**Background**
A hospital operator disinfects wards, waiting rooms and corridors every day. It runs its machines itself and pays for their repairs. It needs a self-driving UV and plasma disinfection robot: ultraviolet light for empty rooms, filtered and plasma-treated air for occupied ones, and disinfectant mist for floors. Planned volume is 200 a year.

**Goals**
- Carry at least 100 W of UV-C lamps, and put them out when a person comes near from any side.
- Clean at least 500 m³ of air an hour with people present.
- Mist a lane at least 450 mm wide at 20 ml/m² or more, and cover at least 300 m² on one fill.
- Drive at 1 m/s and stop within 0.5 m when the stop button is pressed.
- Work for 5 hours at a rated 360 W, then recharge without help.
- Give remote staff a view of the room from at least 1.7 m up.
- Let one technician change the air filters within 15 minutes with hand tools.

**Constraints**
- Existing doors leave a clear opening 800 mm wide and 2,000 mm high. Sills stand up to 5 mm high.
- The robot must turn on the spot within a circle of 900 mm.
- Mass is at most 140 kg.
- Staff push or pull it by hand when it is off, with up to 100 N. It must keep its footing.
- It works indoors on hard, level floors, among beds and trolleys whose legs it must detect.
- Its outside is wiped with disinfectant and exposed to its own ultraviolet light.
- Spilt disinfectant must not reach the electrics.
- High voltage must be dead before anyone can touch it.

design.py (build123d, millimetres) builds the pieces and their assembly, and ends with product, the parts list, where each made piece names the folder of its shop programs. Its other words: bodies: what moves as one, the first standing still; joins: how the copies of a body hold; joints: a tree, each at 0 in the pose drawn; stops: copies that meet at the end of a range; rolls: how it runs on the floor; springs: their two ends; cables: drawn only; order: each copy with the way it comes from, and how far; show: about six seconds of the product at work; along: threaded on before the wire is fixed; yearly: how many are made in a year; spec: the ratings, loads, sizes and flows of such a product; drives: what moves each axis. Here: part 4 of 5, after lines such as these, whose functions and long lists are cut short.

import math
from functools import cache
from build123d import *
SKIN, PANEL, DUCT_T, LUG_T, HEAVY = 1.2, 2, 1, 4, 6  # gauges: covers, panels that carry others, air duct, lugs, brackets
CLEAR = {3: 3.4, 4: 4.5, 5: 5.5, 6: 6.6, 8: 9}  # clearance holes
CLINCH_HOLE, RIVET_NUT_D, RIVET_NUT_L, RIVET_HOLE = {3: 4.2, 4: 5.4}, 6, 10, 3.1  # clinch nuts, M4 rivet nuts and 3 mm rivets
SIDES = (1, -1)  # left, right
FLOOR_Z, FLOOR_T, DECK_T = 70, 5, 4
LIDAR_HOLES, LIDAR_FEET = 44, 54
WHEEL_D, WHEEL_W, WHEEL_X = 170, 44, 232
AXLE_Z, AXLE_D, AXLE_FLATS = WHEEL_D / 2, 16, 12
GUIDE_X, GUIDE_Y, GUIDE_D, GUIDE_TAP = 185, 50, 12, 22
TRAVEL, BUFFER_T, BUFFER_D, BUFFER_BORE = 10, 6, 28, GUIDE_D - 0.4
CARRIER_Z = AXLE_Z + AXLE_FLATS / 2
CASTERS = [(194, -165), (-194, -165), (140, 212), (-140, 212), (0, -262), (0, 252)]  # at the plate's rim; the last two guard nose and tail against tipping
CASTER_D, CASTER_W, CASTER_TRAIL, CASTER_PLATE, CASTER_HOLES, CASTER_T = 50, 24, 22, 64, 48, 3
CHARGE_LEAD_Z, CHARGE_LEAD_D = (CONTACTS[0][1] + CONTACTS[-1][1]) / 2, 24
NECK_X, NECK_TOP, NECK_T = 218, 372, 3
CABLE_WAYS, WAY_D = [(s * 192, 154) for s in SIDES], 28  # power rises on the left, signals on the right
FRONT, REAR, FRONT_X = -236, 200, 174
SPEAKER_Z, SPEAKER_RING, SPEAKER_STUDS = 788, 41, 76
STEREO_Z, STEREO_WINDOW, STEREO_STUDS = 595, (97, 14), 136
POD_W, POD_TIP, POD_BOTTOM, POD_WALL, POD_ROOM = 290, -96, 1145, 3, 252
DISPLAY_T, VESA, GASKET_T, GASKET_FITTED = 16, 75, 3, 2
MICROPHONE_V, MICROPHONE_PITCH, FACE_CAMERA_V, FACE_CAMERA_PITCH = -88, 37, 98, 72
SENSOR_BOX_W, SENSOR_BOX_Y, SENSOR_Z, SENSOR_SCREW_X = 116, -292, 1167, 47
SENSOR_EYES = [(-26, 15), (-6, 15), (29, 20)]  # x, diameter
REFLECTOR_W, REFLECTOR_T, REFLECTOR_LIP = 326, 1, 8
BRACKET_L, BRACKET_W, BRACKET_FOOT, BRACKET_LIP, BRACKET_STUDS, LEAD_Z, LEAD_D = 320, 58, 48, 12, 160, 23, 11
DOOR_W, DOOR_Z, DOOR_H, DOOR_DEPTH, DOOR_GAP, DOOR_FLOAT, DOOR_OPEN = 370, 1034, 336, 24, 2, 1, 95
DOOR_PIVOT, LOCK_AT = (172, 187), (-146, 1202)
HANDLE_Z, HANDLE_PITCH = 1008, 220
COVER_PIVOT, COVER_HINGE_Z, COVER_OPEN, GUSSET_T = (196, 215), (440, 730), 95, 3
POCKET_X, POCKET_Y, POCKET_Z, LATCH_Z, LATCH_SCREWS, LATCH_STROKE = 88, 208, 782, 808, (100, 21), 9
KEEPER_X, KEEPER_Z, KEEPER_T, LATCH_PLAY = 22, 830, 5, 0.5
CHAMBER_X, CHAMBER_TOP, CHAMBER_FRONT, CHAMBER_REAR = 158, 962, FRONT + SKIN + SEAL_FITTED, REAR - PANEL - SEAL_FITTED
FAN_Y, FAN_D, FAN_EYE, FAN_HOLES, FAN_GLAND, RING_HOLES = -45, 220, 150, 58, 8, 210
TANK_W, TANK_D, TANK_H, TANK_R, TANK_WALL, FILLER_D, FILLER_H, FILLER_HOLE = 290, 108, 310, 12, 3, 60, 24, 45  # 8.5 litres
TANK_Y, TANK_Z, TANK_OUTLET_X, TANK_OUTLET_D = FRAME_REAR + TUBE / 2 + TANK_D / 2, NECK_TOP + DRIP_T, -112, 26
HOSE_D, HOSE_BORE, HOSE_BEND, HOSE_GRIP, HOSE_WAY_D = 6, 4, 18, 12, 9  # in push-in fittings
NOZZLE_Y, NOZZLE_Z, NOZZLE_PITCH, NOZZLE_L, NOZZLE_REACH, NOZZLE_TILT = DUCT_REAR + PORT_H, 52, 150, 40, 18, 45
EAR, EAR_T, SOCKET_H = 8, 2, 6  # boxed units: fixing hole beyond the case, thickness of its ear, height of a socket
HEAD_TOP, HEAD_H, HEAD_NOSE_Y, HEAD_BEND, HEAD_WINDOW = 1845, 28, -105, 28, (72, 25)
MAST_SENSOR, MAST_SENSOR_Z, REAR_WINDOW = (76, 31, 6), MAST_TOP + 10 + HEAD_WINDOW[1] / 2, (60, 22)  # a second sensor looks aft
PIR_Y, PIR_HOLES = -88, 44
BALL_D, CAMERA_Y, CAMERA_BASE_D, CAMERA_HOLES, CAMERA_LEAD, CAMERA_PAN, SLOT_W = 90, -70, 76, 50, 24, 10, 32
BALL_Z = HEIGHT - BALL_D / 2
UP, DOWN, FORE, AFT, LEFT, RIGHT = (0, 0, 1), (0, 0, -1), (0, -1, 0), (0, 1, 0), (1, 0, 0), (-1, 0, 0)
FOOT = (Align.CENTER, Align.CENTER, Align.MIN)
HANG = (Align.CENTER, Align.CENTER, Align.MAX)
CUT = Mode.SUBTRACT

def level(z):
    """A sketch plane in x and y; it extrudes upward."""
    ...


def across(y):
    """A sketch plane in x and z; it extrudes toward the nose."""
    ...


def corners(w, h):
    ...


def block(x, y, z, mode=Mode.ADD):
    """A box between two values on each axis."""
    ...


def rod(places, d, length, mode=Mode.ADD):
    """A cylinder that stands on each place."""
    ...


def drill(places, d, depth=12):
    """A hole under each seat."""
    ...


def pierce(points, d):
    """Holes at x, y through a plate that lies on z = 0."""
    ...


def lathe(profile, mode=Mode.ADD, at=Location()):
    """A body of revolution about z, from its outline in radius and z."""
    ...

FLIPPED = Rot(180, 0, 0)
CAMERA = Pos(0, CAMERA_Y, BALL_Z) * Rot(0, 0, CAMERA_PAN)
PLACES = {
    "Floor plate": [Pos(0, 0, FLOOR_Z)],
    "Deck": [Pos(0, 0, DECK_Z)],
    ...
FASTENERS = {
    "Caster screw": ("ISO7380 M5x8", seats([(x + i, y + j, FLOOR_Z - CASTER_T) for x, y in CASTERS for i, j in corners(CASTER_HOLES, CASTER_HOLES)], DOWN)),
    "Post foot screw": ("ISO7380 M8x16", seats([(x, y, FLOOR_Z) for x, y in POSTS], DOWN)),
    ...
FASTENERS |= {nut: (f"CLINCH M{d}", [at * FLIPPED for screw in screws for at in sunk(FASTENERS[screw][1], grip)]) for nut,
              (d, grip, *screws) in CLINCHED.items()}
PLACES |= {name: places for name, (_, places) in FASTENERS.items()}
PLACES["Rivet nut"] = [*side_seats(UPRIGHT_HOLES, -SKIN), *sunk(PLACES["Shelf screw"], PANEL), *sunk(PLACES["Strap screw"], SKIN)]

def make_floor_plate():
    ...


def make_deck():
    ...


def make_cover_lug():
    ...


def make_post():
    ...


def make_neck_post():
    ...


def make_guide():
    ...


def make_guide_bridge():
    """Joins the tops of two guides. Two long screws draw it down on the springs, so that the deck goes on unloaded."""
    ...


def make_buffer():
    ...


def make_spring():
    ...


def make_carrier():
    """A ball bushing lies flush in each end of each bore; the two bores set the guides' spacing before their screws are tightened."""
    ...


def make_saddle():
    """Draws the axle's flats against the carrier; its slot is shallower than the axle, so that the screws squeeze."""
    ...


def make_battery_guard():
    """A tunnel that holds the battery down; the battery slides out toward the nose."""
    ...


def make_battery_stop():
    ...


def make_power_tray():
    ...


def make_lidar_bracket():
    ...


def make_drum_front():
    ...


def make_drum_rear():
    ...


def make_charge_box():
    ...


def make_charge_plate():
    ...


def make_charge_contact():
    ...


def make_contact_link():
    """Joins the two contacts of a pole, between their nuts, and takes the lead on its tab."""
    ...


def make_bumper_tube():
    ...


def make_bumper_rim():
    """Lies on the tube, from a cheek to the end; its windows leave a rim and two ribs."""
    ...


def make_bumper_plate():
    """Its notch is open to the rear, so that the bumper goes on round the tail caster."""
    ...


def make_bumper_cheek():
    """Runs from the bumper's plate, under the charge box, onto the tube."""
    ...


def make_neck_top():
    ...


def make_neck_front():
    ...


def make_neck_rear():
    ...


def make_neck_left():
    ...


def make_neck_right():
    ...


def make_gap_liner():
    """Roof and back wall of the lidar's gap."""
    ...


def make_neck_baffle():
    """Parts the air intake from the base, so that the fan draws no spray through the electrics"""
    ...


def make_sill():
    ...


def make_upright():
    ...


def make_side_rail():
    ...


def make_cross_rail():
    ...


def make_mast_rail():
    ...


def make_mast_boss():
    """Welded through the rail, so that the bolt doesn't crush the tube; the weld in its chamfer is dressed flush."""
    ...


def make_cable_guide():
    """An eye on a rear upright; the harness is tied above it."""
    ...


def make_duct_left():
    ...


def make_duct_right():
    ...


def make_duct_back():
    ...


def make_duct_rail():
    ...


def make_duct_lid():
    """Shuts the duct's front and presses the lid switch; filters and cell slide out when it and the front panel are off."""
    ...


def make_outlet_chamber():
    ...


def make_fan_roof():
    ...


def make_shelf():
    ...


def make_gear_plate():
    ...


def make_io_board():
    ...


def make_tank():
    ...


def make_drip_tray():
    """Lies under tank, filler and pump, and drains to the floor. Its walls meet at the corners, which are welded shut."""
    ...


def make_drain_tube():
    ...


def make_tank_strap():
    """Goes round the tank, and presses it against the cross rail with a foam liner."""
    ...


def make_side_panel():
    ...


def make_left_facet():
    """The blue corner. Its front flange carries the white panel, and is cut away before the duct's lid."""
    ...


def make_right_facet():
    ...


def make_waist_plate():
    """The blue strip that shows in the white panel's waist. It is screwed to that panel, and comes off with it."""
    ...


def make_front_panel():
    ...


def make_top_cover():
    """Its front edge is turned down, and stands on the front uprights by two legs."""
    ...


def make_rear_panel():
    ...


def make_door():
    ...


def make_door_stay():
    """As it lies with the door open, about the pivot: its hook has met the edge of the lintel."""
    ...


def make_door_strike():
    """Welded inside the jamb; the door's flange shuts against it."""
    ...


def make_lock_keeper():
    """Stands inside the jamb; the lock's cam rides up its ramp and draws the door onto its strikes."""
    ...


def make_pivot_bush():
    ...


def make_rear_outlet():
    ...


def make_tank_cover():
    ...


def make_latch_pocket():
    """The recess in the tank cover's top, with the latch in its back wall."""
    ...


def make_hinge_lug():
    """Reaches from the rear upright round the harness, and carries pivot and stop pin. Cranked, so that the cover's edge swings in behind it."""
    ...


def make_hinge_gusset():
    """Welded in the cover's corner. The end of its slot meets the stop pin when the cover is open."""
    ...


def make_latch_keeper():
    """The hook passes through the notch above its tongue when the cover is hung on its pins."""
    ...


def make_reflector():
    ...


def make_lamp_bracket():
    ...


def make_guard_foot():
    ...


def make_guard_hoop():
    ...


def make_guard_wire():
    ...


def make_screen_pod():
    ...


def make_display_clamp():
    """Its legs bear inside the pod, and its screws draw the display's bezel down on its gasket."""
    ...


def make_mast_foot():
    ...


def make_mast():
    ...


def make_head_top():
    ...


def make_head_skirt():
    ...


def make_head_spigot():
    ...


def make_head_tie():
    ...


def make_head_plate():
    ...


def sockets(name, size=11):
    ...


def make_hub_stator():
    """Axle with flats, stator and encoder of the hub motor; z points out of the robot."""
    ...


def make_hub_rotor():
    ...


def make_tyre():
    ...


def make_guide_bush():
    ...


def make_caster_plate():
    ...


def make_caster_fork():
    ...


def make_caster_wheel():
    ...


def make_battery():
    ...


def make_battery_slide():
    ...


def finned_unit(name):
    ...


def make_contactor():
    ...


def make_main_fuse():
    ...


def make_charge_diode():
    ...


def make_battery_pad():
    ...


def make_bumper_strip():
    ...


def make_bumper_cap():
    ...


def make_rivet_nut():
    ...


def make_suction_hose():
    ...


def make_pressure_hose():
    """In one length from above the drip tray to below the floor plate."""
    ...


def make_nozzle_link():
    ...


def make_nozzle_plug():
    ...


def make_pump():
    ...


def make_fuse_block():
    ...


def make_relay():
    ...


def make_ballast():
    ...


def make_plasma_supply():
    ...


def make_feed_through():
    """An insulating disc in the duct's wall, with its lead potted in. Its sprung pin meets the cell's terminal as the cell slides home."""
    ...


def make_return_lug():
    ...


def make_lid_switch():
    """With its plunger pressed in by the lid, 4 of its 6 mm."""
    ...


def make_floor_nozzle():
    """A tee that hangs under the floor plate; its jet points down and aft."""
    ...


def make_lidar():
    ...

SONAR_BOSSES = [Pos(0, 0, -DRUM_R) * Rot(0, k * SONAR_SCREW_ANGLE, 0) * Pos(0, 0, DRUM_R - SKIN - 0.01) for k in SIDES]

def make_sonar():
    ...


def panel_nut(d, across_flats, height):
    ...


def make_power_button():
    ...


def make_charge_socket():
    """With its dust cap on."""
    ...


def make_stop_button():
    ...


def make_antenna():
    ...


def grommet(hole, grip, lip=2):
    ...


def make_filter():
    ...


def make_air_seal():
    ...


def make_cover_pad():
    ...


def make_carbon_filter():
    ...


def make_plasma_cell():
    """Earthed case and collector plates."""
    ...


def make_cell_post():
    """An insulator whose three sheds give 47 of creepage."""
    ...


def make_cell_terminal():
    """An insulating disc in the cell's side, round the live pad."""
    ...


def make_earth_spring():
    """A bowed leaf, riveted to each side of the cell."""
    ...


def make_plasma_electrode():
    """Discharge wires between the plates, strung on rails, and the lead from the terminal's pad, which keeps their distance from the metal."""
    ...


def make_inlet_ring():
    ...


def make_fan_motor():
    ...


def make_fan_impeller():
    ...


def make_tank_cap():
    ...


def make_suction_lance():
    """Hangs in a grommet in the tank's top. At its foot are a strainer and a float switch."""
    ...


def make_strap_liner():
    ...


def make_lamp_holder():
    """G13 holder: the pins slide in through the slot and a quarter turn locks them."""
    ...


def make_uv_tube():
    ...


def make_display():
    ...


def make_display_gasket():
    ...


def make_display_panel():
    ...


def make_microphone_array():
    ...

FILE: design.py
def make_face_camera():
    with BuildPart() as bar:
        block((-50, 50), (FACE_CAMERA_V - 8, FACE_CAMERA_V + 8), (-8, 0))
        rod([(s * FACE_CAMERA_PITCH / 2, FACE_CAMERA_V, 0) for s in SIDES], 8.4, POD_WALL)
        sockets("Face camera", 6)
    return bar.part


def make_presence_sensor():
    with BuildPart() as sensor:
        Box(2 * SENSOR_SCREW_X + 10, 24, 14, align=HANG)
        for x, d in SENSOR_EYES:
            rod([(x, 0, 0)], d, POD_WALL + 1)
        drill([Pos(s * SENSOR_SCREW_X, 0, 0) for s in SIDES], 3, 9)
        sockets("Presence sensor", 7)
    return sensor.part


def make_speaker():
    with BuildPart() as speaker:
        with BuildSketch():
            RectangleRounded(SPEAKER_STUDS + 16, SPEAKER_STUDS + 16, 8)
        extrude(amount=EAR_T)
        lathe([(0, 0), (45.5, 0), (45.5, 4), (22, 22), (26, 22), (26, 34), (0, 34)])
        lathe([(0, 0), (44, 0), (44, 2), (12, 18), (0, 14)], CUT)
        pierce(corners(SPEAKER_STUDS, SPEAKER_STUDS), CLEAR[3])
        sockets("Speaker", 7)
    return speaker.part


def make_stereo_camera():
    with BuildPart() as camera:
        Box(STEREO_STUDS + 12, 16, EAR_T, align=FOOT)
        Box(STEREO_WINDOW[0] + 13, 26, 24, align=FOOT)
        with BuildSketch():
            SlotOverall(STEREO_WINDOW[0] - 1, STEREO_WINDOW[1] - 1)
        extrude(amount=-SKIN)
        pierce([(s * STEREO_STUDS / 2, 0) for s in SIDES], CLEAR[3])
        sockets("Stereo camera", 8)
    return camera.part


def make_handle():
    x = HANDLE_PITCH / 2
    with BuildPart() as handle:
        block((-x - 9, x + 9), (-9, 9), (0, 45))
        block((9 - x, x - 9), (-9, 9), (0, 33), CUT)
        fillet(handle.edges().filter_by(Axis.Y).filter_by(lambda edge: edge.center().Z > 1), 6)
        drill([Pos(s * x, 0, 0) * FLIPPED for s in SIDES], 5, 13)
    return handle.part


def make_lock_barrel():
    with BuildPart() as barrel:
        with BuildSketch():
            Circle(9.5)
            Rectangle(16, 20, mode=Mode.INTERSECT)
        extrude(amount=-DOOR_DEPTH - 0.5)
        lathe([(0, 0), (12, 0), (12, 3), (10, 6), (0, 6)])
        drill([Pos(0, 0, 6)], 11.1, 40)
    return barrel.part


def make_lock_cam():
    """Plug and cam; the cam passes behind the door's flange and bears on the keeper."""
    reach, depth = DOOR_W / 2 + LOCK_AT[0], -DOOR_DEPTH - 0.6
    with BuildPart() as cam:
        rod([(0, 0, depth)], 11, 6 - depth)
        block((-8, reach + 12), (-7, 7), (depth - 2.5, depth))
        block((-0.8, 0.8), (-3.5, 3.5), (-4, 6), CUT)
    return cam.part


def make_latch_case():
    with BuildPart() as case:
        block((-57, 57), (-19, 19), (-5, 0))
        with BuildSketch():
            RectangleRounded(80, 34, 3)
        extrude(amount=SKIN + 1)
        block((-9, LATCH_STROKE + 9), (-10, 10), (-2, 3), CUT)
        block((-3, LATCH_STROKE + 3), (-4.1, 4.1), (-5, 0), CUT)
        drill([Pos(x, y, 0) for x, y in corners(*LATCH_SCREWS)], 3)
    return case.part


def make_latch_slider():
    """Thumb piece with a hook that lies behind the keeper; its ramp lets the cover be pushed shut."""
    behind = REAR - PANEL - KEEPER_T - POCKET_Y + SKIN - LATCH_PLAY
    with BuildPart() as slider:
        block((-9, 9), (-9.9, 9.9), (-2, 4))
        with BuildSketch(across(4)):
            Polygon((3, 0), (-3, 0), (-3, behind), (-12, behind), (-12, behind - 1), (-4, behind - 11), (3, behind - 11), align=None)
        extrude(amount=8)
    return slider.part


def make_head_sensor():
    with BuildPart() as sensor:
        lathe([(0, 0), (38, 0), (38, -5), (34, -15), (24, -22), (14, -22), (10, -26), (0, -28)])
        drill([Pos(s * PIR_HOLES / 2, 0, 0) for s in SIDES], 3, 8)
    return sensor.part


def make_mast_sensor():
    with BuildPart() as sensor:
        Box(*MAST_SENSOR, align=HANG)
        rod([(s * 16, 0, 0) for s in SIDES], 12, 1.5)
    return sensor.part


def make_camera_base():
    """The camera's parts are built about the middle of its ball."""
    r, z = CAMERA_BASE_D / 2, HEAD_TOP - BALL_Z
    with BuildPart() as base:
        lathe([(0, z), (r, z), (r, z + 26), (r - 6, z + 37), (0, z + 37)])
        fillet(base.edges().filter_by(GeomType.CIRCLE).sort_by(Axis.Z)[1], 12)
        lathe([(r - 0.8, z + 14), (r + 1, z + 14), (r + 1, z + 15), (r - 0.8, z + 15)], CUT)  # the seam of its two shells
        Sphere(BALL_D / 2 + 0.5, mode=CUT)
        rod([(0, 0, z + 2)], 40, 30, CUT)
        drill([Pos(s * CAMERA_HOLES / 2, 0, z) * FLIPPED for s in SIDES], 3, 7)
    return base.part


def make_pan_stepper():
    with BuildPart() as stepper:
        rod([(0, 0, HEAD_TOP - BALL_Z + 2)], 24, 19)
        drill([Pos(0, 0, HEAD_TOP - BALL_Z + 21)], 5.1, 8)
    return stepper.part


def make_camera_ball():
    r = BALL_D / 2
    with BuildPart() as ball:
        Sphere(r)
        Sphere(r - 2, mode=CUT)
        with BuildSketch(Plane.XZ.rotated((-24, 0, 0))):
            SlotOverall(76, SLOT_W, rotation=90)
        extrude(amount=r, mode=CUT)
        lathe([(0, -r - 12), (2.5, -r - 12), (2.5, -r - 4), (6, -r - 4), (6, 1 - r), (0, 1 - r)])  # hub on the pan shaft
        rod([Pos(38, 0, 0) * Rot(0, 90, 0)], 16, 5.8)  # seat of the tilt stepper
        rod([Pos(-r + 1, 0, 0) * Rot(0, 90, 0)], 5, r - 13)  # plain bearing pin
    return ball.part


def make_tilt_stepper():
    with BuildPart() as stepper:
        rod([Pos(19, 0, 0) * Rot(0, 90, 0)], 24, 19)
        drill([Pos(19, 0, 0) * Rot(0, -90, 0)], 5.1, 8)
    return stepper.part


def make_camera_eye():
    r = BALL_D / 2 - 2.6
    with BuildPart() as eye:
        Sphere(r)
        Box(SLOT_W + 5, BALL_D, BALL_D, mode=Mode.INTERSECT)
        rod([Pos(-10, 0, 0) * Rot(0, 90, 0)], 2 * r - 14, 20, CUT)
        rod([Pos(0, -20, 0) * Rot(90, 0, 0)], 14, 18)  # lens barrel
        drill([Pos(0, -r, 0) * Rot(90, 0, 0)], 12, 2.5)
        rod([Pos(12, 0, 0) * Rot(0, 90, 0)], 5, 15)
        drill([Pos(-SLOT_W / 2 - 2.5, 0, 0) * Rot(0, -90, 0)], 5.1, 6.5)
    return eye.part


# Standard parts

BUTTON_HEADS = {3: (5.7, 1.65, 2), 4: (7.6, 2.2, 2.5), 5: (9.5, 2.75, 3), 6: (10.5, 3.3, 4), 8: (14, 4.4, 5)}  # diameter, height, key
CAP_HEADS = {3: (5.5, 2.5), 4: (7, 3), 5: (8.5, 4), 6: (10, 5), 8: (13, 6)}  # diameter, key
NUTS = {"ISO10511 M3": (5.5, 2.4, 4), "ISO10511 M4": (7, 3.2, 5), "DIN1587 M4": (7, 3.2, 4.8), "ISO4035 M6": (10, 3, 3)}  # flats, hexagon, collar
CLINCH_BODIES = {3: (6.3, 1.5), 4: (7.9, 2)}  # diameter, height


@cache
def make_standard(designation):
    kind, size = designation.split()
    d, length = [*map(float, size.lstrip("M").split("x")), 0][:2]
    r, tip = d / 2, min(0.12 * d, 0.6)
    shank = [(0, -length), (r - tip, -length), (r, tip - length), (r, 0)]
    with BuildPart() as part:
        if kind in ("ISO7380", "ISO4762"):
            if kind == "ISO7380":
                head, h, key = BUTTON_HEADS[d]
                lathe([*shank, (head / 2, 0), (head / 2, 0.15 * h), (0.45 * head, 0.4 * h), (0.33 * head, 0.8 * h), (0.23 * head, h), (0, h)])
            else:
                (head, key), h = CAP_HEADS[d], d
                lathe([*shank, (head / 2, 0), (head / 2, 0.9 * h), (0.45 * head, h), (0, h)])
            with BuildSketch(level(h)):
                RegularPolygon(key / 2, 6, major_radius=False)
            extrude(amount=-0.6 * h, mode=CUT)
        elif kind == "RIVET":
            crown = [(0.875 * d, 0), (0.7 * d, 0.33 * d), (0.35 * d, 0.54 * d), (0, 0.6 * d)]
            lathe([(r, 0), *crown, *[(x, -length - z) for x, z in crown[::-1]], (r, -length)])
        elif kind == "STUD":
            lathe([(0, 0), (r, 0), (r, length - tip), (r - tip, length), (0, length)])
        elif kind == "STANDOFF":
            lathe([(r, 0), (2.1, 0), (2.1, length), (r, length)])
        elif kind == "INSERT":
            lathe([(r, 0), (r + 0.5, 0), (r + 0.5, -length), (r, -length)])
        elif kind == "CLINCH":
            (body, h), neck = CLINCH_BODIES[d], CLINCH_HOLE[d] / 2
            lathe([(r, -0.9), (neck, -0.9), (neck, 0), (body / 2, 0), (body / 2, h), (r, h)])
        else:
            flats, h, collar = NUTS[designation]
            with BuildSketch():
                RegularPolygon(flats / 2, 6, major_radius=False)
            extrude(amount=h)
            rod([(0, 0, 0)], 0.94 * flats, collar)
            if kind == "DIN1587":
                with Locations((0, 0, collar)):
                    Sphere(0.46 * flats)
            rod([(0, 0, 0)], d, collar, CUT)
    return part.part


def placed(name, piece=None):
    """All copies of a piece, or of the standard part of that name."""
    piece = piece or make_standard(FASTENERS[name][0])
    return [at * piece for at in PLACES[name]]


if __name__ == "__main__":
    assembly = Compound(children=[
        *placed("Floor plate", make_floor_plate()),  # Floor plate
        *placed("Deck", make_deck()),  # Deck
        *placed("Cover lug", make_cover_lug()),  # Cover lug
        *placed("Post", make_post()),  # Post
        *placed("Neck post", make_neck_post()),  # Neck post
        *placed("Guide", make_guide()),  # Guide
        *placed("Guide bush", make_guide_bush()),  # Guide bush
        *placed("Guide bridge", make_guide_bridge()),  # Guide bridge
        *placed("Buffer", make_buffer()),  # Buffer
        *placed("Spring", make_spring()),  # Spring
        *placed("Carrier", make_carrier()),  # Carrier
        *placed("Saddle", make_saddle()),  # Saddle
        *placed("Hub stator", make_hub_stator()),  # Hub stator
        *placed("Hub rotor", make_hub_rotor()),  # Hub rotor
        *placed("Tyre", make_tyre()),  # Tyre
        *placed("Caster plate", make_caster_plate()),  # Caster plate
        *placed("Caster fork", make_caster_fork()),  # Caster fork
        *placed("Caster wheel", make_caster_wheel()),  # Caster wheel
        *placed("Battery", make_battery()),  # Battery
        *placed("Battery guard", make_battery_guard()),  # Battery guard
        *placed("Battery pad", make_battery_pad()),  # Battery pad
        *placed("Battery slide", make_battery_slide()),  # Battery slide
        *placed("Battery stop", make_battery_stop()),  # Battery stop
        *placed("Power tray", make_power_tray()),  # Power tray
        *placed("Motor driver", finned_unit("Motor driver")),  # Motor driver
        *placed("Contactor", make_contactor()),  # Contactor
        *placed("Main fuse", make_main_fuse()),  # Main fuse
        *placed("Charge diode", make_charge_diode()),  # Charge diode
        *placed("Navigation computer", finned_unit("Navigation computer")),  # Navigation computer
        *placed("Pump", make_pump()),  # Pump
        *placed("Floor nozzle", make_floor_nozzle()),  # Floor nozzle
        *placed("Nozzle link", make_nozzle_link()),  # Nozzle link
        *placed("Nozzle plug", make_nozzle_plug()),  # Nozzle plug
        *placed("Lidar", make_lidar()),  # Lidar
        *placed("Lidar bracket", make_lidar_bracket()),  # Lidar bracket
        *placed("Sonar", make_sonar()),  # Sonar
        *placed("Bumper tube", make_bumper_tube()),  # Bumper tube
        *placed("Bumper strip", make_bumper_strip()),  # Bumper strip
        *placed("Bumper cap", make_bumper_cap()),  # Bumper cap
        *placed("Bumper rim", make_bumper_rim()),  # Bumper rim
        *placed("Bumper cheek", make_bumper_cheek()),  # Bumper cheek
        *placed("Bumper plate", make_bumper_plate()),  # Bumper plate
        *placed("Charge plate", make_charge_plate()),  # Charge plate
        *placed("Charge contact", make_charge_contact()),  # Charge contact
        *placed("Contact link", make_contact_link()),  # Contact link
        *placed("Drum grommet", grommet(CHARGE_LEAD_D, SKIN)),  # Drum grommet
        *placed("Hose grommet", grommet(HOSE_WAY_D, FLOOR_T, 1.5)),  # Hose grommet
        *placed("Neck top", make_neck_top()),  # Neck top
        *placed("Neck left", make_neck_left()),  # Neck left
        *placed("Neck right", make_neck_right()),  # Neck right
        *placed("Neck baffle", make_neck_baffle()),  # Neck baffle
        *placed("Power button", make_power_button()),  # Power button
        *placed("Power button nut", panel_nut(22, 25, 3)),  # Power button nut
        *placed("Charge socket", make_charge_socket()),  # Charge socket
        *placed("Charge socket nut", panel_nut(22, 25, 3)),  # Charge socket nut
        *placed("Deck grommet", grommet(WAY_D, DECK_T)),  # Deck grommet
        *placed("Neck grommet", grommet(WAY_D, NECK_T)),  # Neck grommet
        *placed("Sill", make_sill()),  # Sill
        *placed("Upright", make_upright()),  # Upright
        *placed("Side rail", make_side_rail()),  # Side rail
        *placed("Cross rail", make_cross_rail()),  # Cross rail
        *placed("Mast rail", make_mast_rail()),  # Mast rail
        *placed("Mast boss", make_mast_boss()),  # Mast boss
        *placed("Cable guide", make_cable_guide()),  # Cable guide
        *placed("Guide grommet", grommet(WAY_D, HEAVY)),  # Guide grommet
        *placed("Air seal", make_air_seal()),  # Air seal
        *placed("Duct rail", make_duct_rail()),  # Duct rail
        *placed("Filter", make_filter()),  # Filter
        *placed("Plasma cell", make_plasma_cell()),  # Plasma cell
        *placed("Plasma electrode", make_plasma_electrode()),  # Plasma electrode
        *placed("Cell post", make_cell_post()),  # Cell post
        *placed("Cell terminal", make_cell_terminal()),  # Cell terminal
        *placed("Earth spring", make_earth_spring()),  # Earth spring
        *placed("Carbon filter", make_carbon_filter()),  # Carbon filter
        *placed("Plasma supply", make_plasma_supply()),  # Plasma supply
        *placed("Feed-through", make_feed_through()),  # Feed-through
        *placed("Return lug", make_return_lug()),  # Return lug
        *placed("Lid switch", make_lid_switch()),  # Lid switch
        *placed("Inlet ring", make_inlet_ring()),  # Inlet ring
        *placed("Fan motor", make_fan_motor()),  # Fan motor
        *placed("Fan impeller", make_fan_impeller()),  # Fan impeller
        *placed("Shelf", make_shelf()),  # Shelf
        *placed("Ballast", make_ballast()),  # Ballast
        *placed("Main computer", finned_unit("Main computer")),  # Main computer
        *placed("Fuse block", make_fuse_block()),  # Fuse block
        *placed("Relay", make_relay()),  # Relay
        *placed("Converter 12 V", finned_unit("Converter 12 V")),  # Converter 12 V
        *placed("Converter 5 V", finned_unit("Converter 5 V")),  # Converter 5 V
        *placed("IO board", make_io_board()),  # IO board
        *placed("Drip tray", make_drip_tray()),  # Drip tray
        *placed("Drain tube", make_drain_tube()),  # Drain tube
        *placed("Tank", make_tank()),  # Tank
        *placed("Tank cap", make_tank_cap()),  # Tank cap
        *placed("Tank outlet", grommet(TANK_OUTLET_D, TANK_WALL)),  # Tank outlet
        *placed("Suction lance", make_suction_lance()),  # Suction lance
        *placed("Tank strap", make_tank_strap()),  # Tank strap
        *placed("Strap liner", make_strap_liner()),  # Strap liner
        *placed("Side panel", make_side_panel()),  # Side panel
        *placed("Reflector", make_reflector()),  # Reflector
        *placed("Lamp bracket", make_lamp_bracket()),  # Lamp bracket
        *placed("Lamp holder", make_lamp_holder()),  # Lamp holder

        *placed("Lamp grommet", grommet(LEAD_D, PANEL + REFLECTOR_T + SKIN, 1.5)),  # Lamp grommet
        *placed("UV tube", make_uv_tube()),  # UV tube
        *placed("Guard foot", make_guard_foot()),  # Guard foot
        *placed("Guard hoop", make_guard_hoop()),  # Guard hoop
        *placed("Guard wire", make_guard_wire()),  # Guard wire
        *placed("Microphone array", make_microphone_array()),  # Microphone array
        *placed("Face camera", make_face_camera()),  # Face camera
        *placed("Display", make_display()),  # Display
        *placed("Display panel", make_display_panel()),  # Display panel
        *placed("Display gasket", make_display_gasket()),  # Display gasket
        *placed("Display clamp", make_display_clamp()),  # Display clamp
        *placed("Presence sensor", make_presence_sensor()),  # Presence sensor
        *placed("Speaker", make_speaker()),  # Speaker
        *placed("Stereo camera", make_stereo_camera()),  # Stereo camera
        *placed("Stop button", make_stop_button()),  # Stop button
        *placed("Stop button nut", panel_nut(22, 27, 5)),  # Stop button nut
        *placed("Antenna", make_antenna()),  # Antenna
        *placed("Handle", make_handle()),  # Handle
        *placed("Lock barrel", make_lock_barrel()),  # Lock barrel
        *placed("Lock cam", make_lock_cam()),  # Lock cam
        *placed("Lock nut", panel_nut(19, 22, 3)),  # Lock nut
        *placed("Lock keeper", make_lock_keeper()),  # Lock keeper
        *placed("Pivot bush", make_pivot_bush()),  # Pivot bush
        *placed("Door stay", make_door_stay()),  # Door stay
        *placed("Door strike", make_door_strike()),  # Door strike
        *placed("Cover pad", make_cover_pad()),  # Cover pad
        *placed("Hinge lug", make_hinge_lug()),  # Hinge lug
        *placed("Hinge gusset", make_hinge_gusset()),  # Hinge gusset
        *placed("Latch case", make_latch_case()),  # Latch case
        *placed("Latch slider", make_latch_slider()),  # Latch slider
        *placed("Latch keeper", make_latch_keeper()),  # Latch keeper
        *placed("Mast foot", make_mast_foot()),  # Mast foot
        *placed("Mast", make_mast()),  # Mast
        *placed("Head top", make_head_top()),  # Head top
        *placed("Head skirt", make_head_skirt()),  # Head skirt
        *placed("Head spigot", make_head_spigot()),  # Head spigot
        *placed("Head plate", make_head_plate()),  # Head plate
        *placed("Head tie", make_head_tie()),  # Head tie
        *placed("Head sensor", make_head_sensor()),  # Head sensor
        *placed("Mast sensor", make_mast_sensor()),  # Mast sensor
        *placed("Camera base", make_camera_base()),  # Camera base
        *placed("Pan stepper", make_pan_stepper()),  # Pan stepper
        *placed("Camera ball", make_camera_ball()),  # Camera ball
        *placed("Tilt stepper", make_tilt_stepper()),  # Tilt stepper
        *placed("Camera eye", make_camera_eye()),  # Camera eye
        *placed("Drum front", make_drum_front()),  # Drum front
        *placed("Drum rear", make_drum_rear()),  # Drum rear
        *placed("Charge box", make_charge_box()),  # Charge box
        *placed("Neck front", make_neck_front()),  # Neck front
        *placed("Neck rear", make_neck_rear()),  # Neck rear
        *placed("Gap liner", make_gap_liner()),  # Gap liner
        *placed("Duct left", make_duct_left()),  # Duct left
        *placed("Duct right", make_duct_right()),  # Duct right
        *placed("Duct back", make_duct_back()),  # Duct back
        *placed("Duct lid", make_duct_lid()),  # Duct lid
        *placed("Outlet chamber", make_outlet_chamber()),  # Outlet chamber
        *placed("Fan roof", make_fan_roof()),  # Fan roof
        *placed("Gear plate", make_gear_plate()),  # Gear plate
        *placed("Left facet", make_left_facet()),  # Left facet
        *placed("Right facet", make_right_facet()),  # Right facet
        *placed("Waist plate", make_waist_plate()),  # Waist plate
        *placed("Front panel", make_front_panel()),  # Front panel
        *placed("Top cover", make_top_cover()),  # Top cover
        *placed("Rear panel", make_rear_panel()),  # Rear panel
        *placed("Door", make_door()),  # Door
        *placed("Rear outlet", make_rear_outlet()),  # Rear outlet
        *placed("Tank cover", make_tank_cover()),  # Tank cover
        *placed("Latch pocket", make_latch_pocket()),  # Latch pocket
        *placed("Screen pod", make_screen_pod()),  # Screen pod
        *placed("Suction hose", make_suction_hose()),  # Suction hose
        *placed("Pressure hose", make_pressure_hose()),  # Pressure hose
        *placed("Caster screw"),  # Caster screw
        *placed("Post foot screw"),  # Post foot screw
        *placed("Post top screw"),  # Post top screw
        *placed("Guide foot screw"),  # Guide foot screw
        *placed("Guide top screw"),  # Guide top screw
        *placed("Bridge screw"),  # Bridge screw
        *placed("Clamp screw"),  # Clamp screw
        *placed("Battery stop screw"),  # Battery stop screw
        *placed("Battery guard screw"),  # Battery guard screw
        *placed("Tray screw"),  # Tray screw
        *placed("Tray unit screw"),  # Tray unit screw
        *placed("Deck unit screw"),  # Deck unit screw
        *placed("Lidar screw"),  # Lidar screw
        *placed("Lidar bracket screw"),  # Lidar bracket screw
        *placed("Neck post screw"),  # Neck post screw
        *placed("Frame screw"),  # Frame screw
        *placed("Liner screw"),  # Liner screw
        *placed("Drum screw"),  # Drum screw
        *placed("Neck screw"),  # Neck screw
        *placed("Sonar screw"),  # Sonar screw
        *placed("Bumper screw"),  # Bumper screw
        *placed("Strip screw"),  # Strip screw
        *placed("Charge plate screw"),  # Charge plate screw
        *placed("Contact nut"),  # Contact nut
        *placed("Nozzle screw"),  # Nozzle screw
        *placed("Rail rivet"),  # Rail rivet
        *placed("Seam rivet"),  # Seam rivet
        *placed("Duct stud"),  # Duct stud
        *placed("Duct nut"),  # Duct nut
        *placed("Key peg"),  # Key peg
        *placed("Duct foot screw"),  # Duct foot screw
        *placed("Lid screw"),  # Lid screw
        *placed("Chamber screw"),  # Chamber screw
        *placed("Ring screw"),  # Ring screw
        *placed("Roof screw"),  # Roof screw
        *placed("Fan screw"),  # Fan screw
        *placed("Shelf screw"),  # Shelf screw
        *placed("Ballast screw"),  # Ballast screw
        *placed("Gear plate screw"),  # Gear plate screw
        *placed("Gear unit screw"),  # Gear unit screw
        *placed("Standoff"),  # Standoff
        *placed("Board screw"),  # Board screw
        *placed("Strap screw"),  # Strap screw
        *placed("Bracket stud"),  # Bracket stud
        *placed("Bracket nut"),  # Bracket nut
        *placed("Holder screw"),  # Holder screw
        *placed("Guard stud"),  # Guard stud
        *placed("Guard nut"),  # Guard nut
        *placed("Guard screw"),  # Guard screw
        *placed("Side screw"),  # Side screw
        *placed("Facet screw"),  # Facet screw
        *placed("Rear screw"),  # Rear screw
        *placed("Cover stop screw"),  # Cover stop screw
        *placed("Top screw"),  # Top screw
        *placed("Front screw"),  # Front screw
        *placed("Front stud"),  # Front stud
        *placed("Front nut"),  # Front nut
        *placed("Pod insert"),  # Pod insert
        *placed("Pod screw"),  # Pod screw
        *placed("Display screw"),  # Display screw
        *placed("Sensor screw"),  # Sensor screw
        *placed("Antenna nut"),  # Antenna nut
        *placed("Sill screw"),  # Sill screw
        *placed("Handle screw"),  # Handle screw
        *placed("Outlet screw"),  # Outlet screw
        *placed("Pivot screw"),  # Pivot screw
        *placed("Hinge screw"),  # Hinge screw
        *placed("Stay stud"),  # Stay stud
        *placed("Stay nut"),  # Stay nut
        *placed("Latch screw"),  # Latch screw
        *placed("Keeper stud"),  # Keeper stud
        *placed("Keeper nut"),  # Keeper nut
        *placed("Mast bolt"),  # Mast bolt
        *placed("Head screw"),  # Head screw
        *placed("Head plate screw"),  # Head plate screw
        *placed("Head sensor screw"),  # Head sensor screw
        *placed("Camera screw"),  # Camera screw
        *placed("Tray nut"),  # Tray nut
        *placed("Charge box nut"),  # Charge box nut
        *placed("Neck top nut"),  # Neck top nut
        *placed("Lid nut"),  # Lid nut
        *placed("Chamber nut"),  # Chamber nut
        *placed("Ring nut"),  # Ring nut
        *placed("Roof nut"),  # Roof nut
        *placed("Shelf nut"),  # Shelf nut
        *placed("Gear nut"),  # Gear nut
        *placed("Facet nut"),  # Facet nut
        *placed("Lap nut"),  # Lap nut
        *placed("Rear nut"),  # Rear nut
        *placed("Outlet nut"),  # Outlet nut
        *placed("Top nut"),  # Top nut
        *placed("Spigot nut"),  # Spigot nut
        *placed("Rivet nut", make_rivet_nut()),  # Rivet nut
    ])


# Pieces, bodies and joints

WHITE, BLUE, DARK = "#ecebe8 paint", "#2f93d2 paint", "#2a3238 paint"
BLACK_PLASTIC, WHITE_PLASTIC, ZINC = "black plastic", "white plastic", "zinc steel"
SHEET, PLATE, GALVANISED, STAINLESS = "steel DC01", "mild steel S235", "galvanised steel DX51D", "stainless steel 304"

MADE = [  # material, finish, pieces
    (PLATE, DARK, ("Floor plate", "Deck", "Cover lug", "Bumper plate", "Bumper cheek", "Bumper tube", "Bumper rim", "Neck top")),
    (SHEET, DARK, ("Drum front", "Drum rear", "Charge box", "Neck front", "Neck rear", "Neck left", "Neck right", "Neck baffle", "Gap liner")),
    (GALVANISED, ZINC, ("Battery guard", "Battery stop", "Lidar bracket", "Duct left", "Duct right", "Duct back", "Duct rail", "Duct lid",
                        "Outlet chamber", "Fan roof",
                        "Tank strap", "Display clamp")),
    (PLATE, ZINC, ("Door stay",)),
    ("free-cutting steel 11SMnPb30", ZINC, ("Post", "Neck post")),
    ("hardened shaft steel", "chrome", ("Guide",)),
    ("spring steel", "blackened steel", ("Spring",)),
    ("aluminium 6061-T6", "aluminium", ("Carrier", "Saddle", "Guide bridge")),
    ("rubber NR", "black rubber", ("Buffer",)),
    ("acetal (POM)", "#2a3238 plastic", ("Charge plate",)),
    ("acetal (POM)", WHITE_PLASTIC, ("Latch keeper",)),
    ("brass C360", "nickel", ("Charge contact",)),
    ("brass C260", "brass", ("Contact link",)),
    ("brass C360", "brass", ("Pivot bush",)),
    (PLATE, "grey paint", ("Sill", "Upright", "Side rail", "Cross rail", "Mast rail", "Mast boss", "Cable guide", "Hinge lug")),
    (SHEET, WHITE, ("Side panel", "Front panel", "Top cover", "Rear panel", "Door", "Rear outlet", "Tank cover", "Latch pocket", "Hinge gusset", "Lock keeper",
                    "Door strike", "Lamp bracket",
                    "Head top", "Head skirt", "Head spigot", "Head tie")),
    (SHEET, BLUE, ("Left facet", "Right facet", "Waist plate")),
    ("aluminium 5052-H32", "aluminium", ("Reflector", "Power tray", "Shelf", "Gear plate")),
    ("aluminium 5052-H32", WHITE, ("Mast foot", "Head plate")),
    ("aluminium 6063-T6", WHITE, ("Mast",)),
    (STAINLESS, "stainless steel", ("Guard foot", "Guard hoop", "Guard wire", "Drip tray", "Drain tube")),
    ("ABS", WHITE, ("Screen pod",)),
    ("HDPE", "#cfd6d8 plastic", ("Tank",)),
    ("FR4", "green plastic", ("IO board",)),
]

HUB = "hub servo motor 6.5 inch, brushless 24 V 200 W, 8 N m, with Hall sensors, 1024 line encoder, sealed bearings and solid tyre"
CASTER = "plate swivel caster 50 mm, polyurethane, 50 kg"
CELL = "plasma cell 296 x 290 x 150, wire and plate, 8 kV, with side terminal and earthing springs"
FAN = "external-rotor fan motor, brushless 24 V 120 W with its own driver, with backward-curved impeller 220 mm, 600 m3/h at 360 Pa"
SCREEN = "touch display 10.1 inch 1280 x 800, 12 V 6 W"
PAN_TILT = "pan and tilt network camera 5 V 5 W with two 64:1 geared stepper motors"
LOCK, LATCH = "cam lock 19 mm", "flush slide latch with return spring and brass inserts"
CHARGE_SOCKET, HOSE = "round socket 22 mm, 20 A, with dust cap", "polyurethane tube 6 x 4, 10 bar"
POWER_BUTTON_UNIT, STOP_UNIT = "latching push button switch 22 mm, 24 V 5 A", "emergency stop switch 22 mm, two normally closed contacts, 24 V 6 A"
BOUGHT = {  # name in the catalogue, finish, material, grams
    "Hub stator": (HUB, "steel", "steel", 1900), "Hub rotor": (HUB, "#33383c paint", "aluminium", 1100), "Tyre": (HUB, "black rubber", "rubber", 500),
    "Caster plate": (CASTER, "blackened steel", "steel", 110), "Caster fork": (CASTER, "blackened steel", "steel", 80),
          "Caster wheel": (CASTER, BLACK_PLASTIC, "PA6", 50),
    "Guide bush": ("linear ball bushing LM12UU, 12 x 21 x 30, sealed and greased", "stainless steel", "stainless steel 420", 42),
    "Battery": ("LiFePO4 battery pack 25.6 V 80 Ah with protection board, thermistor and handle", "#23508c plastic", "ABS", 16000),
    "Battery slide": ("self-adhesive nylon slide strip 20 x 1, 240 long", WHITE_PLASTIC, "PA6", 5),
    "Motor driver": ("twin servo driver 24 V, 2 x 15 A, 30 A peak, CAN, with braking resistor and separate logic supply", "black paint", "aluminium", 420),
    "Contactor": ("DC contactor 100 A, coil 24 V 3 W with suppressor", BLACK_PLASTIC, "PA6", 220),
    "Main fuse": ("MIDI fuse 60 A 58 V in its holder", BLACK_PLASTIC, "PA6", 60),
    "Charge diode": ("ideal diode module with two inputs, 40 V 30 A, with a 20 A blade fuse", BLACK_PLASTIC, "PA6", 50),
    "Battery pad": ("self-adhesive foam pad 100 x 40 x 3, faced with slip film", "black rubber", "foam", 2),
    "Bumper strip": ("self-adhesive safety edge switch 18 x 8, 730 long, normally closed, 24 V 0.5 A", "black rubber", "rubber EPDM", 120),
    "Bumper cap": ("ribbed end plug for tube 50 x 20 x 2", "black rubber", "TPE", 8),
    "Rivet nut": ("knurled blind rivet nut M4, flush head", ZINC, "steel", 1.3),
    "Navigation computer": ("fanless navigation computer 12 V 20 W with inertial sensor", "aluminium", "aluminium", 750),
    "Converter 12 V": ("DC converter 24 V to 12 V 10 A", "aluminium", "aluminium", 220),
    "Converter 5 V": ("DC converter 24 V to 5 V 10 A", "aluminium", "aluminium", 220),
    "Pump": ("self-priming diaphragm pump 24 V 12 W, 0.2 l/min at 3 bar, with push-in ports", BLACK_PLASTIC, "PP", 450),
    "Suction hose": (f"{HOSE}, 130 long", "white rubber", "TPU", 3), "Pressure hose": (f"{HOSE}, 900 long", "white rubber", "TPU", 17),
    "Nozzle link": (f"{HOSE}, 134 long", "white rubber", "TPU", 3),
    "Nozzle plug": ("blanking plug 6 mm for push-in fittings", BLACK_PLASTIC, "PP", 1),
    "Floor nozzle": ("misting nozzle, flat fan 110 degrees, 0.07 l/min at 3 bar, with anti-drip check, in a push-in tee", BLACK_PLASTIC, "PP", 12),
    "Lidar": ("2D lidar 270 degrees, 12 V 3 W", BLACK_PLASTIC, "PC", 190),
    "Sonar": ("ultrasonic range sensor, twin transducer, 5 V, RS-485", "#5a636a plastic", "ABS", 25),
    "Power button": (POWER_BUTTON_UNIT, "chrome", "stainless steel 304", 35), "Power button nut": (POWER_BUTTON_UNIT, "nickel", "brass", 4),
    "Charge socket": (CHARGE_SOCKET, BLACK_PLASTIC, "PA6", 30), "Charge socket nut": (CHARGE_SOCKET, "nickel", "brass", 4),
    "Stop button": (STOP_UNIT, "#c0281e plastic", "PA6", 40), "Stop button nut": (STOP_UNIT, BLACK_PLASTIC, "PA6", 2),
    "Deck grommet": ("rubber grommet 28 x 4", "black rubber", "rubber", 3), "Neck grommet": ("rubber grommet 28 x 3", "black rubber", "rubber", 3),
    "Guide grommet": ("rubber grommet 28 x 6", "black rubber", "rubber", 3), "Drum grommet": ("rubber grommet 24 x 1.2", "black rubber", "rubber", 2),
    "Hose grommet": ("rubber grommet 9 x 5", "black rubber", "rubber", 1),
    "Lamp grommet": ("silicone grommet 11 x 4", "white rubber", "silicone", 1),
    "Filter": ("pleated prefilter G4 296 x 290 x 45", "#b9bcbf plastic", "PP", 350),
    "Carbon filter": ("activated carbon honeycomb filter 296 x 290 x 25, against ozone", BLACK_PLASTIC, "PP", 650),
    "Feed-through": ("high-voltage contact disc 10 kV with sprung pin and potted lead", WHITE_PLASTIC, "PBT", 45),
    "Return lug": ("crimp ring terminal M3 with toothed washer", "nickel", "brass", 1),
    "Plasma cell": (CELL, "aluminium", "aluminium", 1660), "Plasma electrode": (CELL, "stainless steel", "stainless steel 304", 330),
    "Cell post": (CELL, WHITE_PLASTIC, "PBT", 8), "Cell terminal": (CELL, WHITE_PLASTIC, "PBT", 40), "Earth spring": (CELL, "bronze", "phosphor bronze", 2),
    "Plasma supply": ("potted pulse supply 24 V to 8 kV, 30 W", BLACK_PLASTIC, "ABS", 380),
    "Lid switch": ("plunger interlock switch 24 V 5 A", BLACK_PLASTIC, "PA6", 25),
    "Air seal": ("self-adhesive soft foam strip 10 x 10, 870 long, laid as a frame", "black rubber", "foam", 4),
    "Cover pad": ("self-adhesive foam pad 40 x 10 x 6", "black rubber", "foam", 1),
    "Inlet ring": ("inlet ring for a 220 mm impeller", ZINC, "steel", 160),
    "Fan motor": (FAN, "aluminium", "steel", 900), "Fan impeller": (FAN, BLACK_PLASTIC, "PA6", 550),
    "Ballast": ("electronic ballast 24 V DC with soft start, for one 30 W T8 tube", WHITE_PLASTIC, "PC", 130),
    "Main computer": ("ARM computer 12 V 12 W, 2 GB, 16 GB, Wi-Fi, with audio amplifier", "black paint", "aluminium", 400),
    "Fuse block": ("blade fuse block, 6 ways with minus bus, 32 V 60 A", BLACK_PLASTIC, "PA6", 160),
    "Relay": ("force-guided relay 16 A with mirror contact, coil 24 V 1.8 W, in its socket", BLACK_PLASTIC, "PA6", 50),
    "Tank cap": ("vented silicone bung 45 mm", "#2f93d2 rubber", "silicone", 30),
    "Tank outlet": ("rubber grommet 26 x 3", "black rubber", "rubber EPDM", 3),
    "Suction lance": ("suction lance 300 long with strainer and float switch 24 V 0.5 A", "grey plastic", "PVC", 35),
    "Strap liner": ("self-adhesive foam strip 25 x 10, 480 long", "black rubber", "foam", 8),
    "Lamp holder": ("G13 lamp holder, end fixing, 2 A", "#c9cdd0 plastic", "PBT", 20),
    "UV tube": ("UV-C lamp T8 30 W G13, 254 nm, low ozone", "#b8fbff plastic", "glass", 130),
    "Display": (SCREEN, BLACK_PLASTIC, "glass", 450), "Display panel": (SCREEN, "#a9c4e8 plastic", "glass", 150),
          "Display gasket": (SCREEN, "black rubber", "foam", 2),
    "Microphone array": ("linear array of four microphones, USB 5 V", "green plastic", "FR4", 12),
    "Face camera": ("2 megapixel camera module with infrared thermometer, USB 5 V", BLACK_PLASTIC, "ABS", 20),
    "Presence sensor": ("presence sensor module, infrared and ultrasonic, 5 V, with relay output", BLACK_PLASTIC, "ABS", 30),
    "Head sensor": ("ceiling presence sensor, passive infrared, all round, 5 V, with relay output", WHITE_PLASTIC, "ABS", 55),
    "Mast sensor": ("radar presence sensor 24 GHz, 150 degrees, 5 V, with relay output", BLACK_PLASTIC, "ABS", 15),
    "Speaker": ("loudspeaker 3.5 inch 8 ohm 10 W", BLACK_PLASTIC, "steel", 220),
    "Stereo camera": ("stereo depth camera, USB 5 V 2 W", BLACK_PLASTIC, "aluminium", 80),
    "Antenna": ("stub antenna 2.4 and 5 GHz on an SMA bulkhead", BLACK_PLASTIC, "TPE", 9),
    "Handle": ("aluminium bow handle, centres 220", "black paint", "aluminium", 180),
    "Lock barrel": (LOCK, "chrome", "zinc", 30), "Lock cam": (LOCK, "chrome", "zinc", 30), "Lock nut": (LOCK, "nickel", "brass", 4),
    "Latch case": (LATCH, BLACK_PLASTIC, "PA6", 25), "Latch slider": (LATCH, BLACK_PLASTIC, "PA6", 4),
    "Camera base": (PAN_TILT, WHITE_PLASTIC, "ABS", 70), "Pan stepper": (PAN_TILT, "steel", "steel", 30), "Camera ball": (PAN_TILT, WHITE_PLASTIC, "ABS", 55),
    "Tilt stepper": (PAN_TILT, "steel", "steel", 30), "Camera eye": (PAN_TILT, BLACK_PLASTIC, "ABS", 60),
}
COARSE = {3: 0.5, 4: 0.7, 5: 0.8, 6: 1}


def threads(places, d, length, male=False, pitch=None):
    return [{"male": male, "d": d, "pitch": pitch or COARSE[d], "from": list(at.position), "to": list((at * Pos(0, 0, -length)).position)} for at in places]


THREADS = {
    "Lidar": threads([Pos(x, y, 0) * FLIPPED for x, y in corners(LIDAR_HOLES, LIDAR_HOLES)], 3, 8),
    "Sonar": threads(SONAR_BOSSES, 3, 8),
    "Rivet nut": threads([Pos(0, 0, -4)], 4, RIVET_NUT_L - 4),
    "Floor nozzle": threads([Pos(0, 0, FLOOR_Z - NOZZLE_Z)], 4, 9),
    "Power button": threads([Location()], 22, 16, True, 1), "Power button nut": threads([FLIPPED], 22, 3, pitch=1),
    "Charge socket": threads([Location()], 22, 16, True, 1), "Charge socket nut": threads([FLIPPED], 22, 3, pitch=1),
    "Stop button": threads([Location()], 22, 14, True, 1.5), "Stop button nut": threads([FLIPPED], 22, 5, pitch=1.5),
    "Lock barrel": threads([Location()], 19, DOOR_DEPTH + 0.5, True, 1), "Lock nut": threads([FLIPPED], 19, 3, pitch=1),
    "Antenna": threads([Location()], 6, 10, male=True),
    "Fan motor": threads(PolarLocations(FAN_HOLES / 2, 4, 45).local_locations, 4, 9),
    "Lamp holder": threads([FLIPPED], 4, 10),
    "Display": threads([Pos(x, y, -DISPLAY_T) * FLIPPED for x, y in corners(VESA, VESA)], 4, 8),
    "Presence sensor": threads([Pos(s * SENSOR_SCREW_X, 0, 0) for s in SIDES], 3, 9),
    "Head sensor": threads([Pos(s * PIR_HOLES / 2, 0, 0) for s in SIDES], 3, 8),
    "Handle": threads([Pos(s * HANDLE_PITCH / 2, 0, 0) * FLIPPED for s in SIDES], 5, 13),
    "Latch case": threads([Pos(x, y, 0) for x, y in corners(*LATCH_SCREWS)], 3, 5),
    "Camera base": threads([Pos(s * CAMERA_HOLES / 2, 0, HEAD_TOP - BALL_Z) * FLIPPED for s in SIDES], 3, 7),
}
DARK_SCREWS = ("Drum screw", "Sonar screw", "Liner screw", "Neck screw", "Post top screw", "Charge plate screw", "Caster screw", "Bumper screw",
               "Strip screw")
FASTENER_FINISH = {name: "blackened steel" if name in DARK_SCREWS else WHITE if name == "Front stud" else "brass" if name.endswith("insert") else ZINC
                   for name in FASTENERS}

PIECES = {name: {"folder": name.lower().replace(" ", "_"), "material": material, "finish": finish} for material, finish, names in MADE for name in names}
PIECES |= {name: dict(zip(("bought", "finish", "material", "grams"), row)) for name, row in BOUGHT.items()}
PIECES |= {name: {"bought": designation} for name, (designation, _) in FASTENERS.items()}
PIECES["Earth spring"]["flexible"] = True
for name, listed in THREADS.items():
    PIECES[name]["threads"] = listed
for name, finish in FASTENER_FINISH.items():
    PIECES[name]["finish"] = finish


def copies(name, *numbers):
    return [f"{name}-{n}" for n in numbers or range(1, len(PLACES[name]) + 1)]


def every(*names):
    return [copy for name in names for copy in copies(name)]


def joined(pieces, to, how):
    """Joins each of the pieces to the same copy, or to its own one."""
    return [[piece, to if isinstance(to, str) else to[k * len(to) // len(pieces)], how] for k, piece in enumerate(pieces)]


SIDE_NAMES = {1: "left", 2: "right"}
CASTER_NUMBERS = range(1, len(CASTERS) + 1)
BODIES = {
    "chassis": [],
    **{f"{side} carrier": [f"Carrier-{n}", f"Saddle-{n}", f"Hub stator-{n}", *copies("Guide bush", *range(4 * n - 3, 4 * n + 1)),
                           *copies("Clamp screw", 2 * n - 1, 2 * n)] for n, side in SIDE_NAMES.items()},
    **{f"{side} wheel": [f"Hub rotor-{n}", f"Tyre-{n}"] for n, side in SIDE_NAMES.items()},
    **{f"caster fork {n}": [f"Caster fork-{n}"] for n in CASTER_NUMBERS},
    **{f"caster wheel {n}": [f"Caster wheel-{n}"] for n in CASTER_NUMBERS},
    "impeller": every("Fan impeller"),
    "camera ball": every("Camera ball", "Tilt stepper"),
    "camera eye": every("Camera eye"),
    "door": every("Door", "Lock barrel", "Lock nut", "Door stay", "Stay stud", "Stay nut"),
    "lock cam": every("Lock cam"),
    "tank cover": every("Tank cover", "Latch pocket", "Hinge gusset", "Latch case", "Latch screw"),
    "latch slider": every("Latch slider"),
}

DUCT_SIDES, FACETS = ["Duct left-1", "Duct right-1"], ["Left facet-1", "Right facet-1"]
NUT_SHEETS = {"Tray nut": "Power tray-1", "Charge box nut": "Charge box-1", "Neck top nut": "Neck top-1", "Lid nut": DUCT_SIDES, "Chamber nut": DUCT_SIDES,
              "Ring nut": "Outlet chamber-1", "Roof nut": "Outlet chamber-1", "Shelf nut": "Shelf-1", "Gear nut": "Gear plate-1", "Facet nut": FACETS,
              "Lap nut": copies("Waist plate") * 2 + FACETS * 3,
              "Rear nut": "Rear panel-1", "Outlet nut": "Rear panel-1", "Top nut": "Top cover-1", "Spigot nut": "Head spigot-1"}
JOINS = [
    # MIG fillet welds
    *joined(copies("Cover lug", 1, 2, 3, 4), "Floor plate-1", "weld"),
    *joined(copies("Cover lug", 5, 6, 7, 8, 12, 13), "Deck-1", "weld"),
    *joined(copies("Cover lug", 14, 15), "Neck top-1", "weld"),
    *[[cheek, other, "weld"] for cheek in copies("Bumper cheek") for other in ("Bumper plate-1", "Bumper tube-1")],
    *joined(copies("Bumper rim"), "Bumper tube-1", "weld"),
    *joined(copies("Upright"), copies("Sill"), "weld"),
    *joined(copies("Upright"), copies("Side rail"), "weld"),
    *joined(copies("Upright", 1, 3), "Cross rail-1", "weld"),
    *[[upright, rail, "weld"] for upright in copies("Upright", 2, 4) for rail in ("Cross rail-2", "Cross rail-3", "Mast rail-2")],
    *joined(copies("Side rail"), "Mast rail-1", "weld"),
    *joined(copies("Mast boss"), copies("Mast rail"), "weld"),
    *joined([*copies("Hinge lug"), "Cable guide-1"], "Upright-2", "weld"),
    *joined(copies("Cable guide", 2, 3), "Upright-4", "weld"),
    # TIG stitches on sheet, wire and aluminium
    *joined(copies("Cover lug", 9, 10, 11), "Gap liner-1", "weld"),
    *joined(every("Neck front", "Neck left", "Neck right", "Neck baffle"), "Neck top-1", "weld"),
    ["Drain tube-1", "Drip tray-1", "weld"],
    ["Charge box-1", "Drum rear-1", "weld"],
    *joined(every("Door strike", "Lock keeper"), "Rear panel-1", "weld"),
    *joined(every("Hinge gusset", "Latch pocket"), "Tank cover-1", "weld"),
    *joined(copies("Guard foot"), copies("Guard hoop", 1, 4, 5, 8, 2, 3, 6, 7), "weld"),
    ["Mast-1", "Mast foot-1", "weld"],
    *joined(every("Head skirt", "Head spigot"), "Head top-1", "weld"),
    *joined(copies("Head tie"), "Head skirt-1", "weld"),
    # resistance welds at the crossings
    *[[wire, hoop, "weld"] for side in ((1, 2, 3, 4), (5, 6, 7, 8)) for wire in copies("Guard wire", *side) for hoop in copies("Guard hoop", *side)],
    # press fits, and nuts, studs and standoffs that are clinched
    *joined(copies("Buffer"), copies("Guide") * 2, "press"),
    *joined(copies("Bumper cap"), "Bumper tube-1", "press"),
    *[join for nut, sheets in NUT_SHEETS.items() for join in joined(copies(nut), sheets, "press")],
    *joined(copies("Duct stud"), ["Duct left-1"] * 5 + ["Duct right-1"] * 2 + ["Duct back-1"] * 4, "press"),
    ["Key peg-1", "Duct back-1", "press"], ["Cell terminal-1", "Plasma cell-1", "press"],
    *joined(copies("Front stud"), "Front panel-1", "press"),
    *joined(copies("Bracket stud"), copies("Lamp bracket"), "press"),
    *joined(copies("Guard stud"), copies("Lamp bracket"), "press"),
    *joined(copies("Keeper stud"), "Rear panel-1", "press"),
    *joined(copies("Stay stud"), "Door-1", "press"),
    *joined(copies("Standoff"), "Gear plate-1", "press"),
    *joined(copies("Pod insert"), "Screen pod-1", "press"),  # knurled and sunk in hot
    ["Tank cap-1", "Tank-1", "press"],  # it has a bead behind the wall as well
    ["Suction lance-1", "Tank outlet-1", "press"],
    *joined(copies("Rivet nut", *range(1, 17)), copies("Upright"), "crimp"),  # set with a pulling tool
    *joined(copies("Rivet nut", *range(17, 23)), copies("Cross rail", 1, 2, 1, 2, 3, 3), "crimp"),
    # filters and cell lie on their rails, shut in by the lid with 1 mm of play
    *[[unit, rail, "rests"] for k, unit in enumerate(every("Filter", "Plasma cell", "Carbon filter")) for rail in copies("Duct rail", 2 * k + 1, 2 * k + 2)],
    # the tank stands in its tray, and its strap keeps it there
    ["Tank-1", "Drip tray-1", "rests"],
    # tubes, gripped by the collets of push-in fittings
    *joined(["Suction lance-1", "Pump-1"], "Suction hose-1", "press"), *joined(["Pump-1", "Floor nozzle-1"], "Pressure hose-1", "press"),
    *joined(copies("Floor nozzle", 1, 2, 2, 3), copies("Nozzle link"), "press"), ["Nozzle plug-1", "Floor nozzle-3", "press"],
    # ball bushings, in retaining compound
    *joined(copies("Guide bush"), copies("Carrier"), "glue"),
    # self-adhesive strips and pads, and boards and sensors on foam tape
    *joined(copies("Air seal"), ["Front panel-1", "Rear panel-1"], "glue"),
    ["Cover pad-1", "Rear panel-1", "glue"], ["Battery pad-1", "Battery guard-1", "glue"], ["Bumper strip-1", "Bumper tube-1", "glue"],
    *joined(every("Microphone array", "Face camera"), "Screen pod-1", "glue"),
    *joined(copies("Mast sensor"), ["Head plate-1", "Head spigot-1"], "glue"),
    *joined(copies("Battery slide"), "Floor plate-1", "glue"), ["Strap liner-1", "Tank strap-1", "glue"],
]

TILT_AXIS = list((CAMERA * Pos(-1, 0, 0)).position - CAMERA.position)
JOINTS = [
    *[{"name": f"{side} suspension", "type": "slide", "on": "chassis", "moves": f"{side} carrier", "at": [s * GUIDE_X, 0, CARRIER_Z], "axis": UP,
       "range": [-TRAVEL, TRAVEL]}
      for s, side in zip(SIDES, SIDE_NAMES.values())],
    *[{"name": f"{side} wheel", "type": "hinge", "on": f"{side} carrier", "moves": f"{side} wheel", "at": [s * WHEEL_X, 0, AXLE_Z], "axis": [1, 0, 0]} for s,
      side in zip(SIDES, SIDE_NAMES.values())],
    *[{"name": f"caster swivel {n}", "type": "hinge", "on": "chassis", "moves": f"caster fork {n}", "at": [x, y, FLOOR_Z - 10], "axis": UP} for n,
      (x, y) in enumerate(CASTERS, 1)],
    *[{"name": f"caster wheel {n}", "type": "hinge", "on": f"caster fork {n}", "moves": f"caster wheel {n}", "at": [x, y + CASTER_TRAIL, CASTER_D / 2],
       "axis": [1, 0, 0]}
      for n, (x, y) in enumerate(CASTERS, 1)],
    {"name": "fan", "type": "hinge", "on": "chassis", "moves": "impeller", "at": [0, FAN_Y, CHAMBER_TOP - 58], "axis": UP},
    {"name": "camera pan", "type": "hinge", "on": "chassis", "moves": "camera ball", "at": [0, CAMERA_Y, BALL_Z], "axis": UP,
     "range": [-175 - CAMERA_PAN, 175 - CAMERA_PAN]},
    {"name": "camera tilt", "type": "hinge", "on": "camera ball", "moves": "camera eye", "at": [0, CAMERA_Y, BALL_Z], "axis": TILT_AXIS, "range": [-20, 70]},
    # the door and the tank cover swing freely once they are undone; the cover stands on its pins and lifts off
    {"name": "door", "type": "hinge", "on": "chassis", "moves": "door", "at": [*DOOR_PIVOT, DOOR_Z], "axis": DOWN, "range": [0, DOOR_OPEN],
     "after": {"lock": 90}, "holds_by": "hand"},
    {"name": "lock", "type": "hinge", "on": "door", "moves": "lock cam", "at": [LOCK_AT[0], REAR, LOCK_AT[1]], "axis": AFT, "range": [0, 90],
     "holds_by": ["Lock cam-1", "Lock barrel-1"]},
    {"name": "tank cover", "type": "hinge", "on": "chassis", "moves": "tank cover", "at": [*COVER_PIVOT, COVER_HINGE_Z[0]], "axis": DOWN,
     "range": [0, COVER_OPEN],
     "after": {"latch": LATCH_STROKE}, "holds_by": "hand", "lifts_off": True},
    {"name": "latch", "type": "slide", "on": "tank cover", "moves": "latch slider", "at": [0, POCKET_Y, LATCH_Z], "axis": [-1, 0, 0],
     "range": [0, LATCH_STROKE],
     "holds_by": ["Latch slider-1", "Latch case-1"]},
]

WHEEL_SPEED = round(math.degrees(1000 / AXLE_Z))  # 1 m/s
DRIVES = [  # the driver limits each wheel to half of its motor's peak of 20 N m
    *[{"joint": f"{side} wheel", "by": [f"Hub stator-{n}", f"Hub rotor-{n}"], "rated": 8, "peak": 10, "speed": WHEEL_SPEED, "brake": False} for n,
      side in SIDE_NAMES.items()],
    {"joint": "fan", "by": ["Fan motor-1", "Fan impeller-1"], "rated": 0.3, "peak": 0.4, "speed": 19200, "brake": False},
    {"joint": "camera pan", "by": ["Pan stepper-1", "Camera ball-1"], "rated": 0.03, "peak": 0.05, "speed": 45, "brake": False},
    {"joint": "camera tilt", "by": ["Tilt stepper-1", "Camera eye-1"], "rated": 0.03, "peak": 0.05, "speed": 30, "brake": False},
]


# Wiring. Behind the fuse block each cable holds all the cores of its branch

RED, BLACK, GREY, GREEN, SILICONE = "red rubber", "black rubber", "grey rubber", "green rubber", "white rubber"
CABLE_BEND = 3.4  # diameters
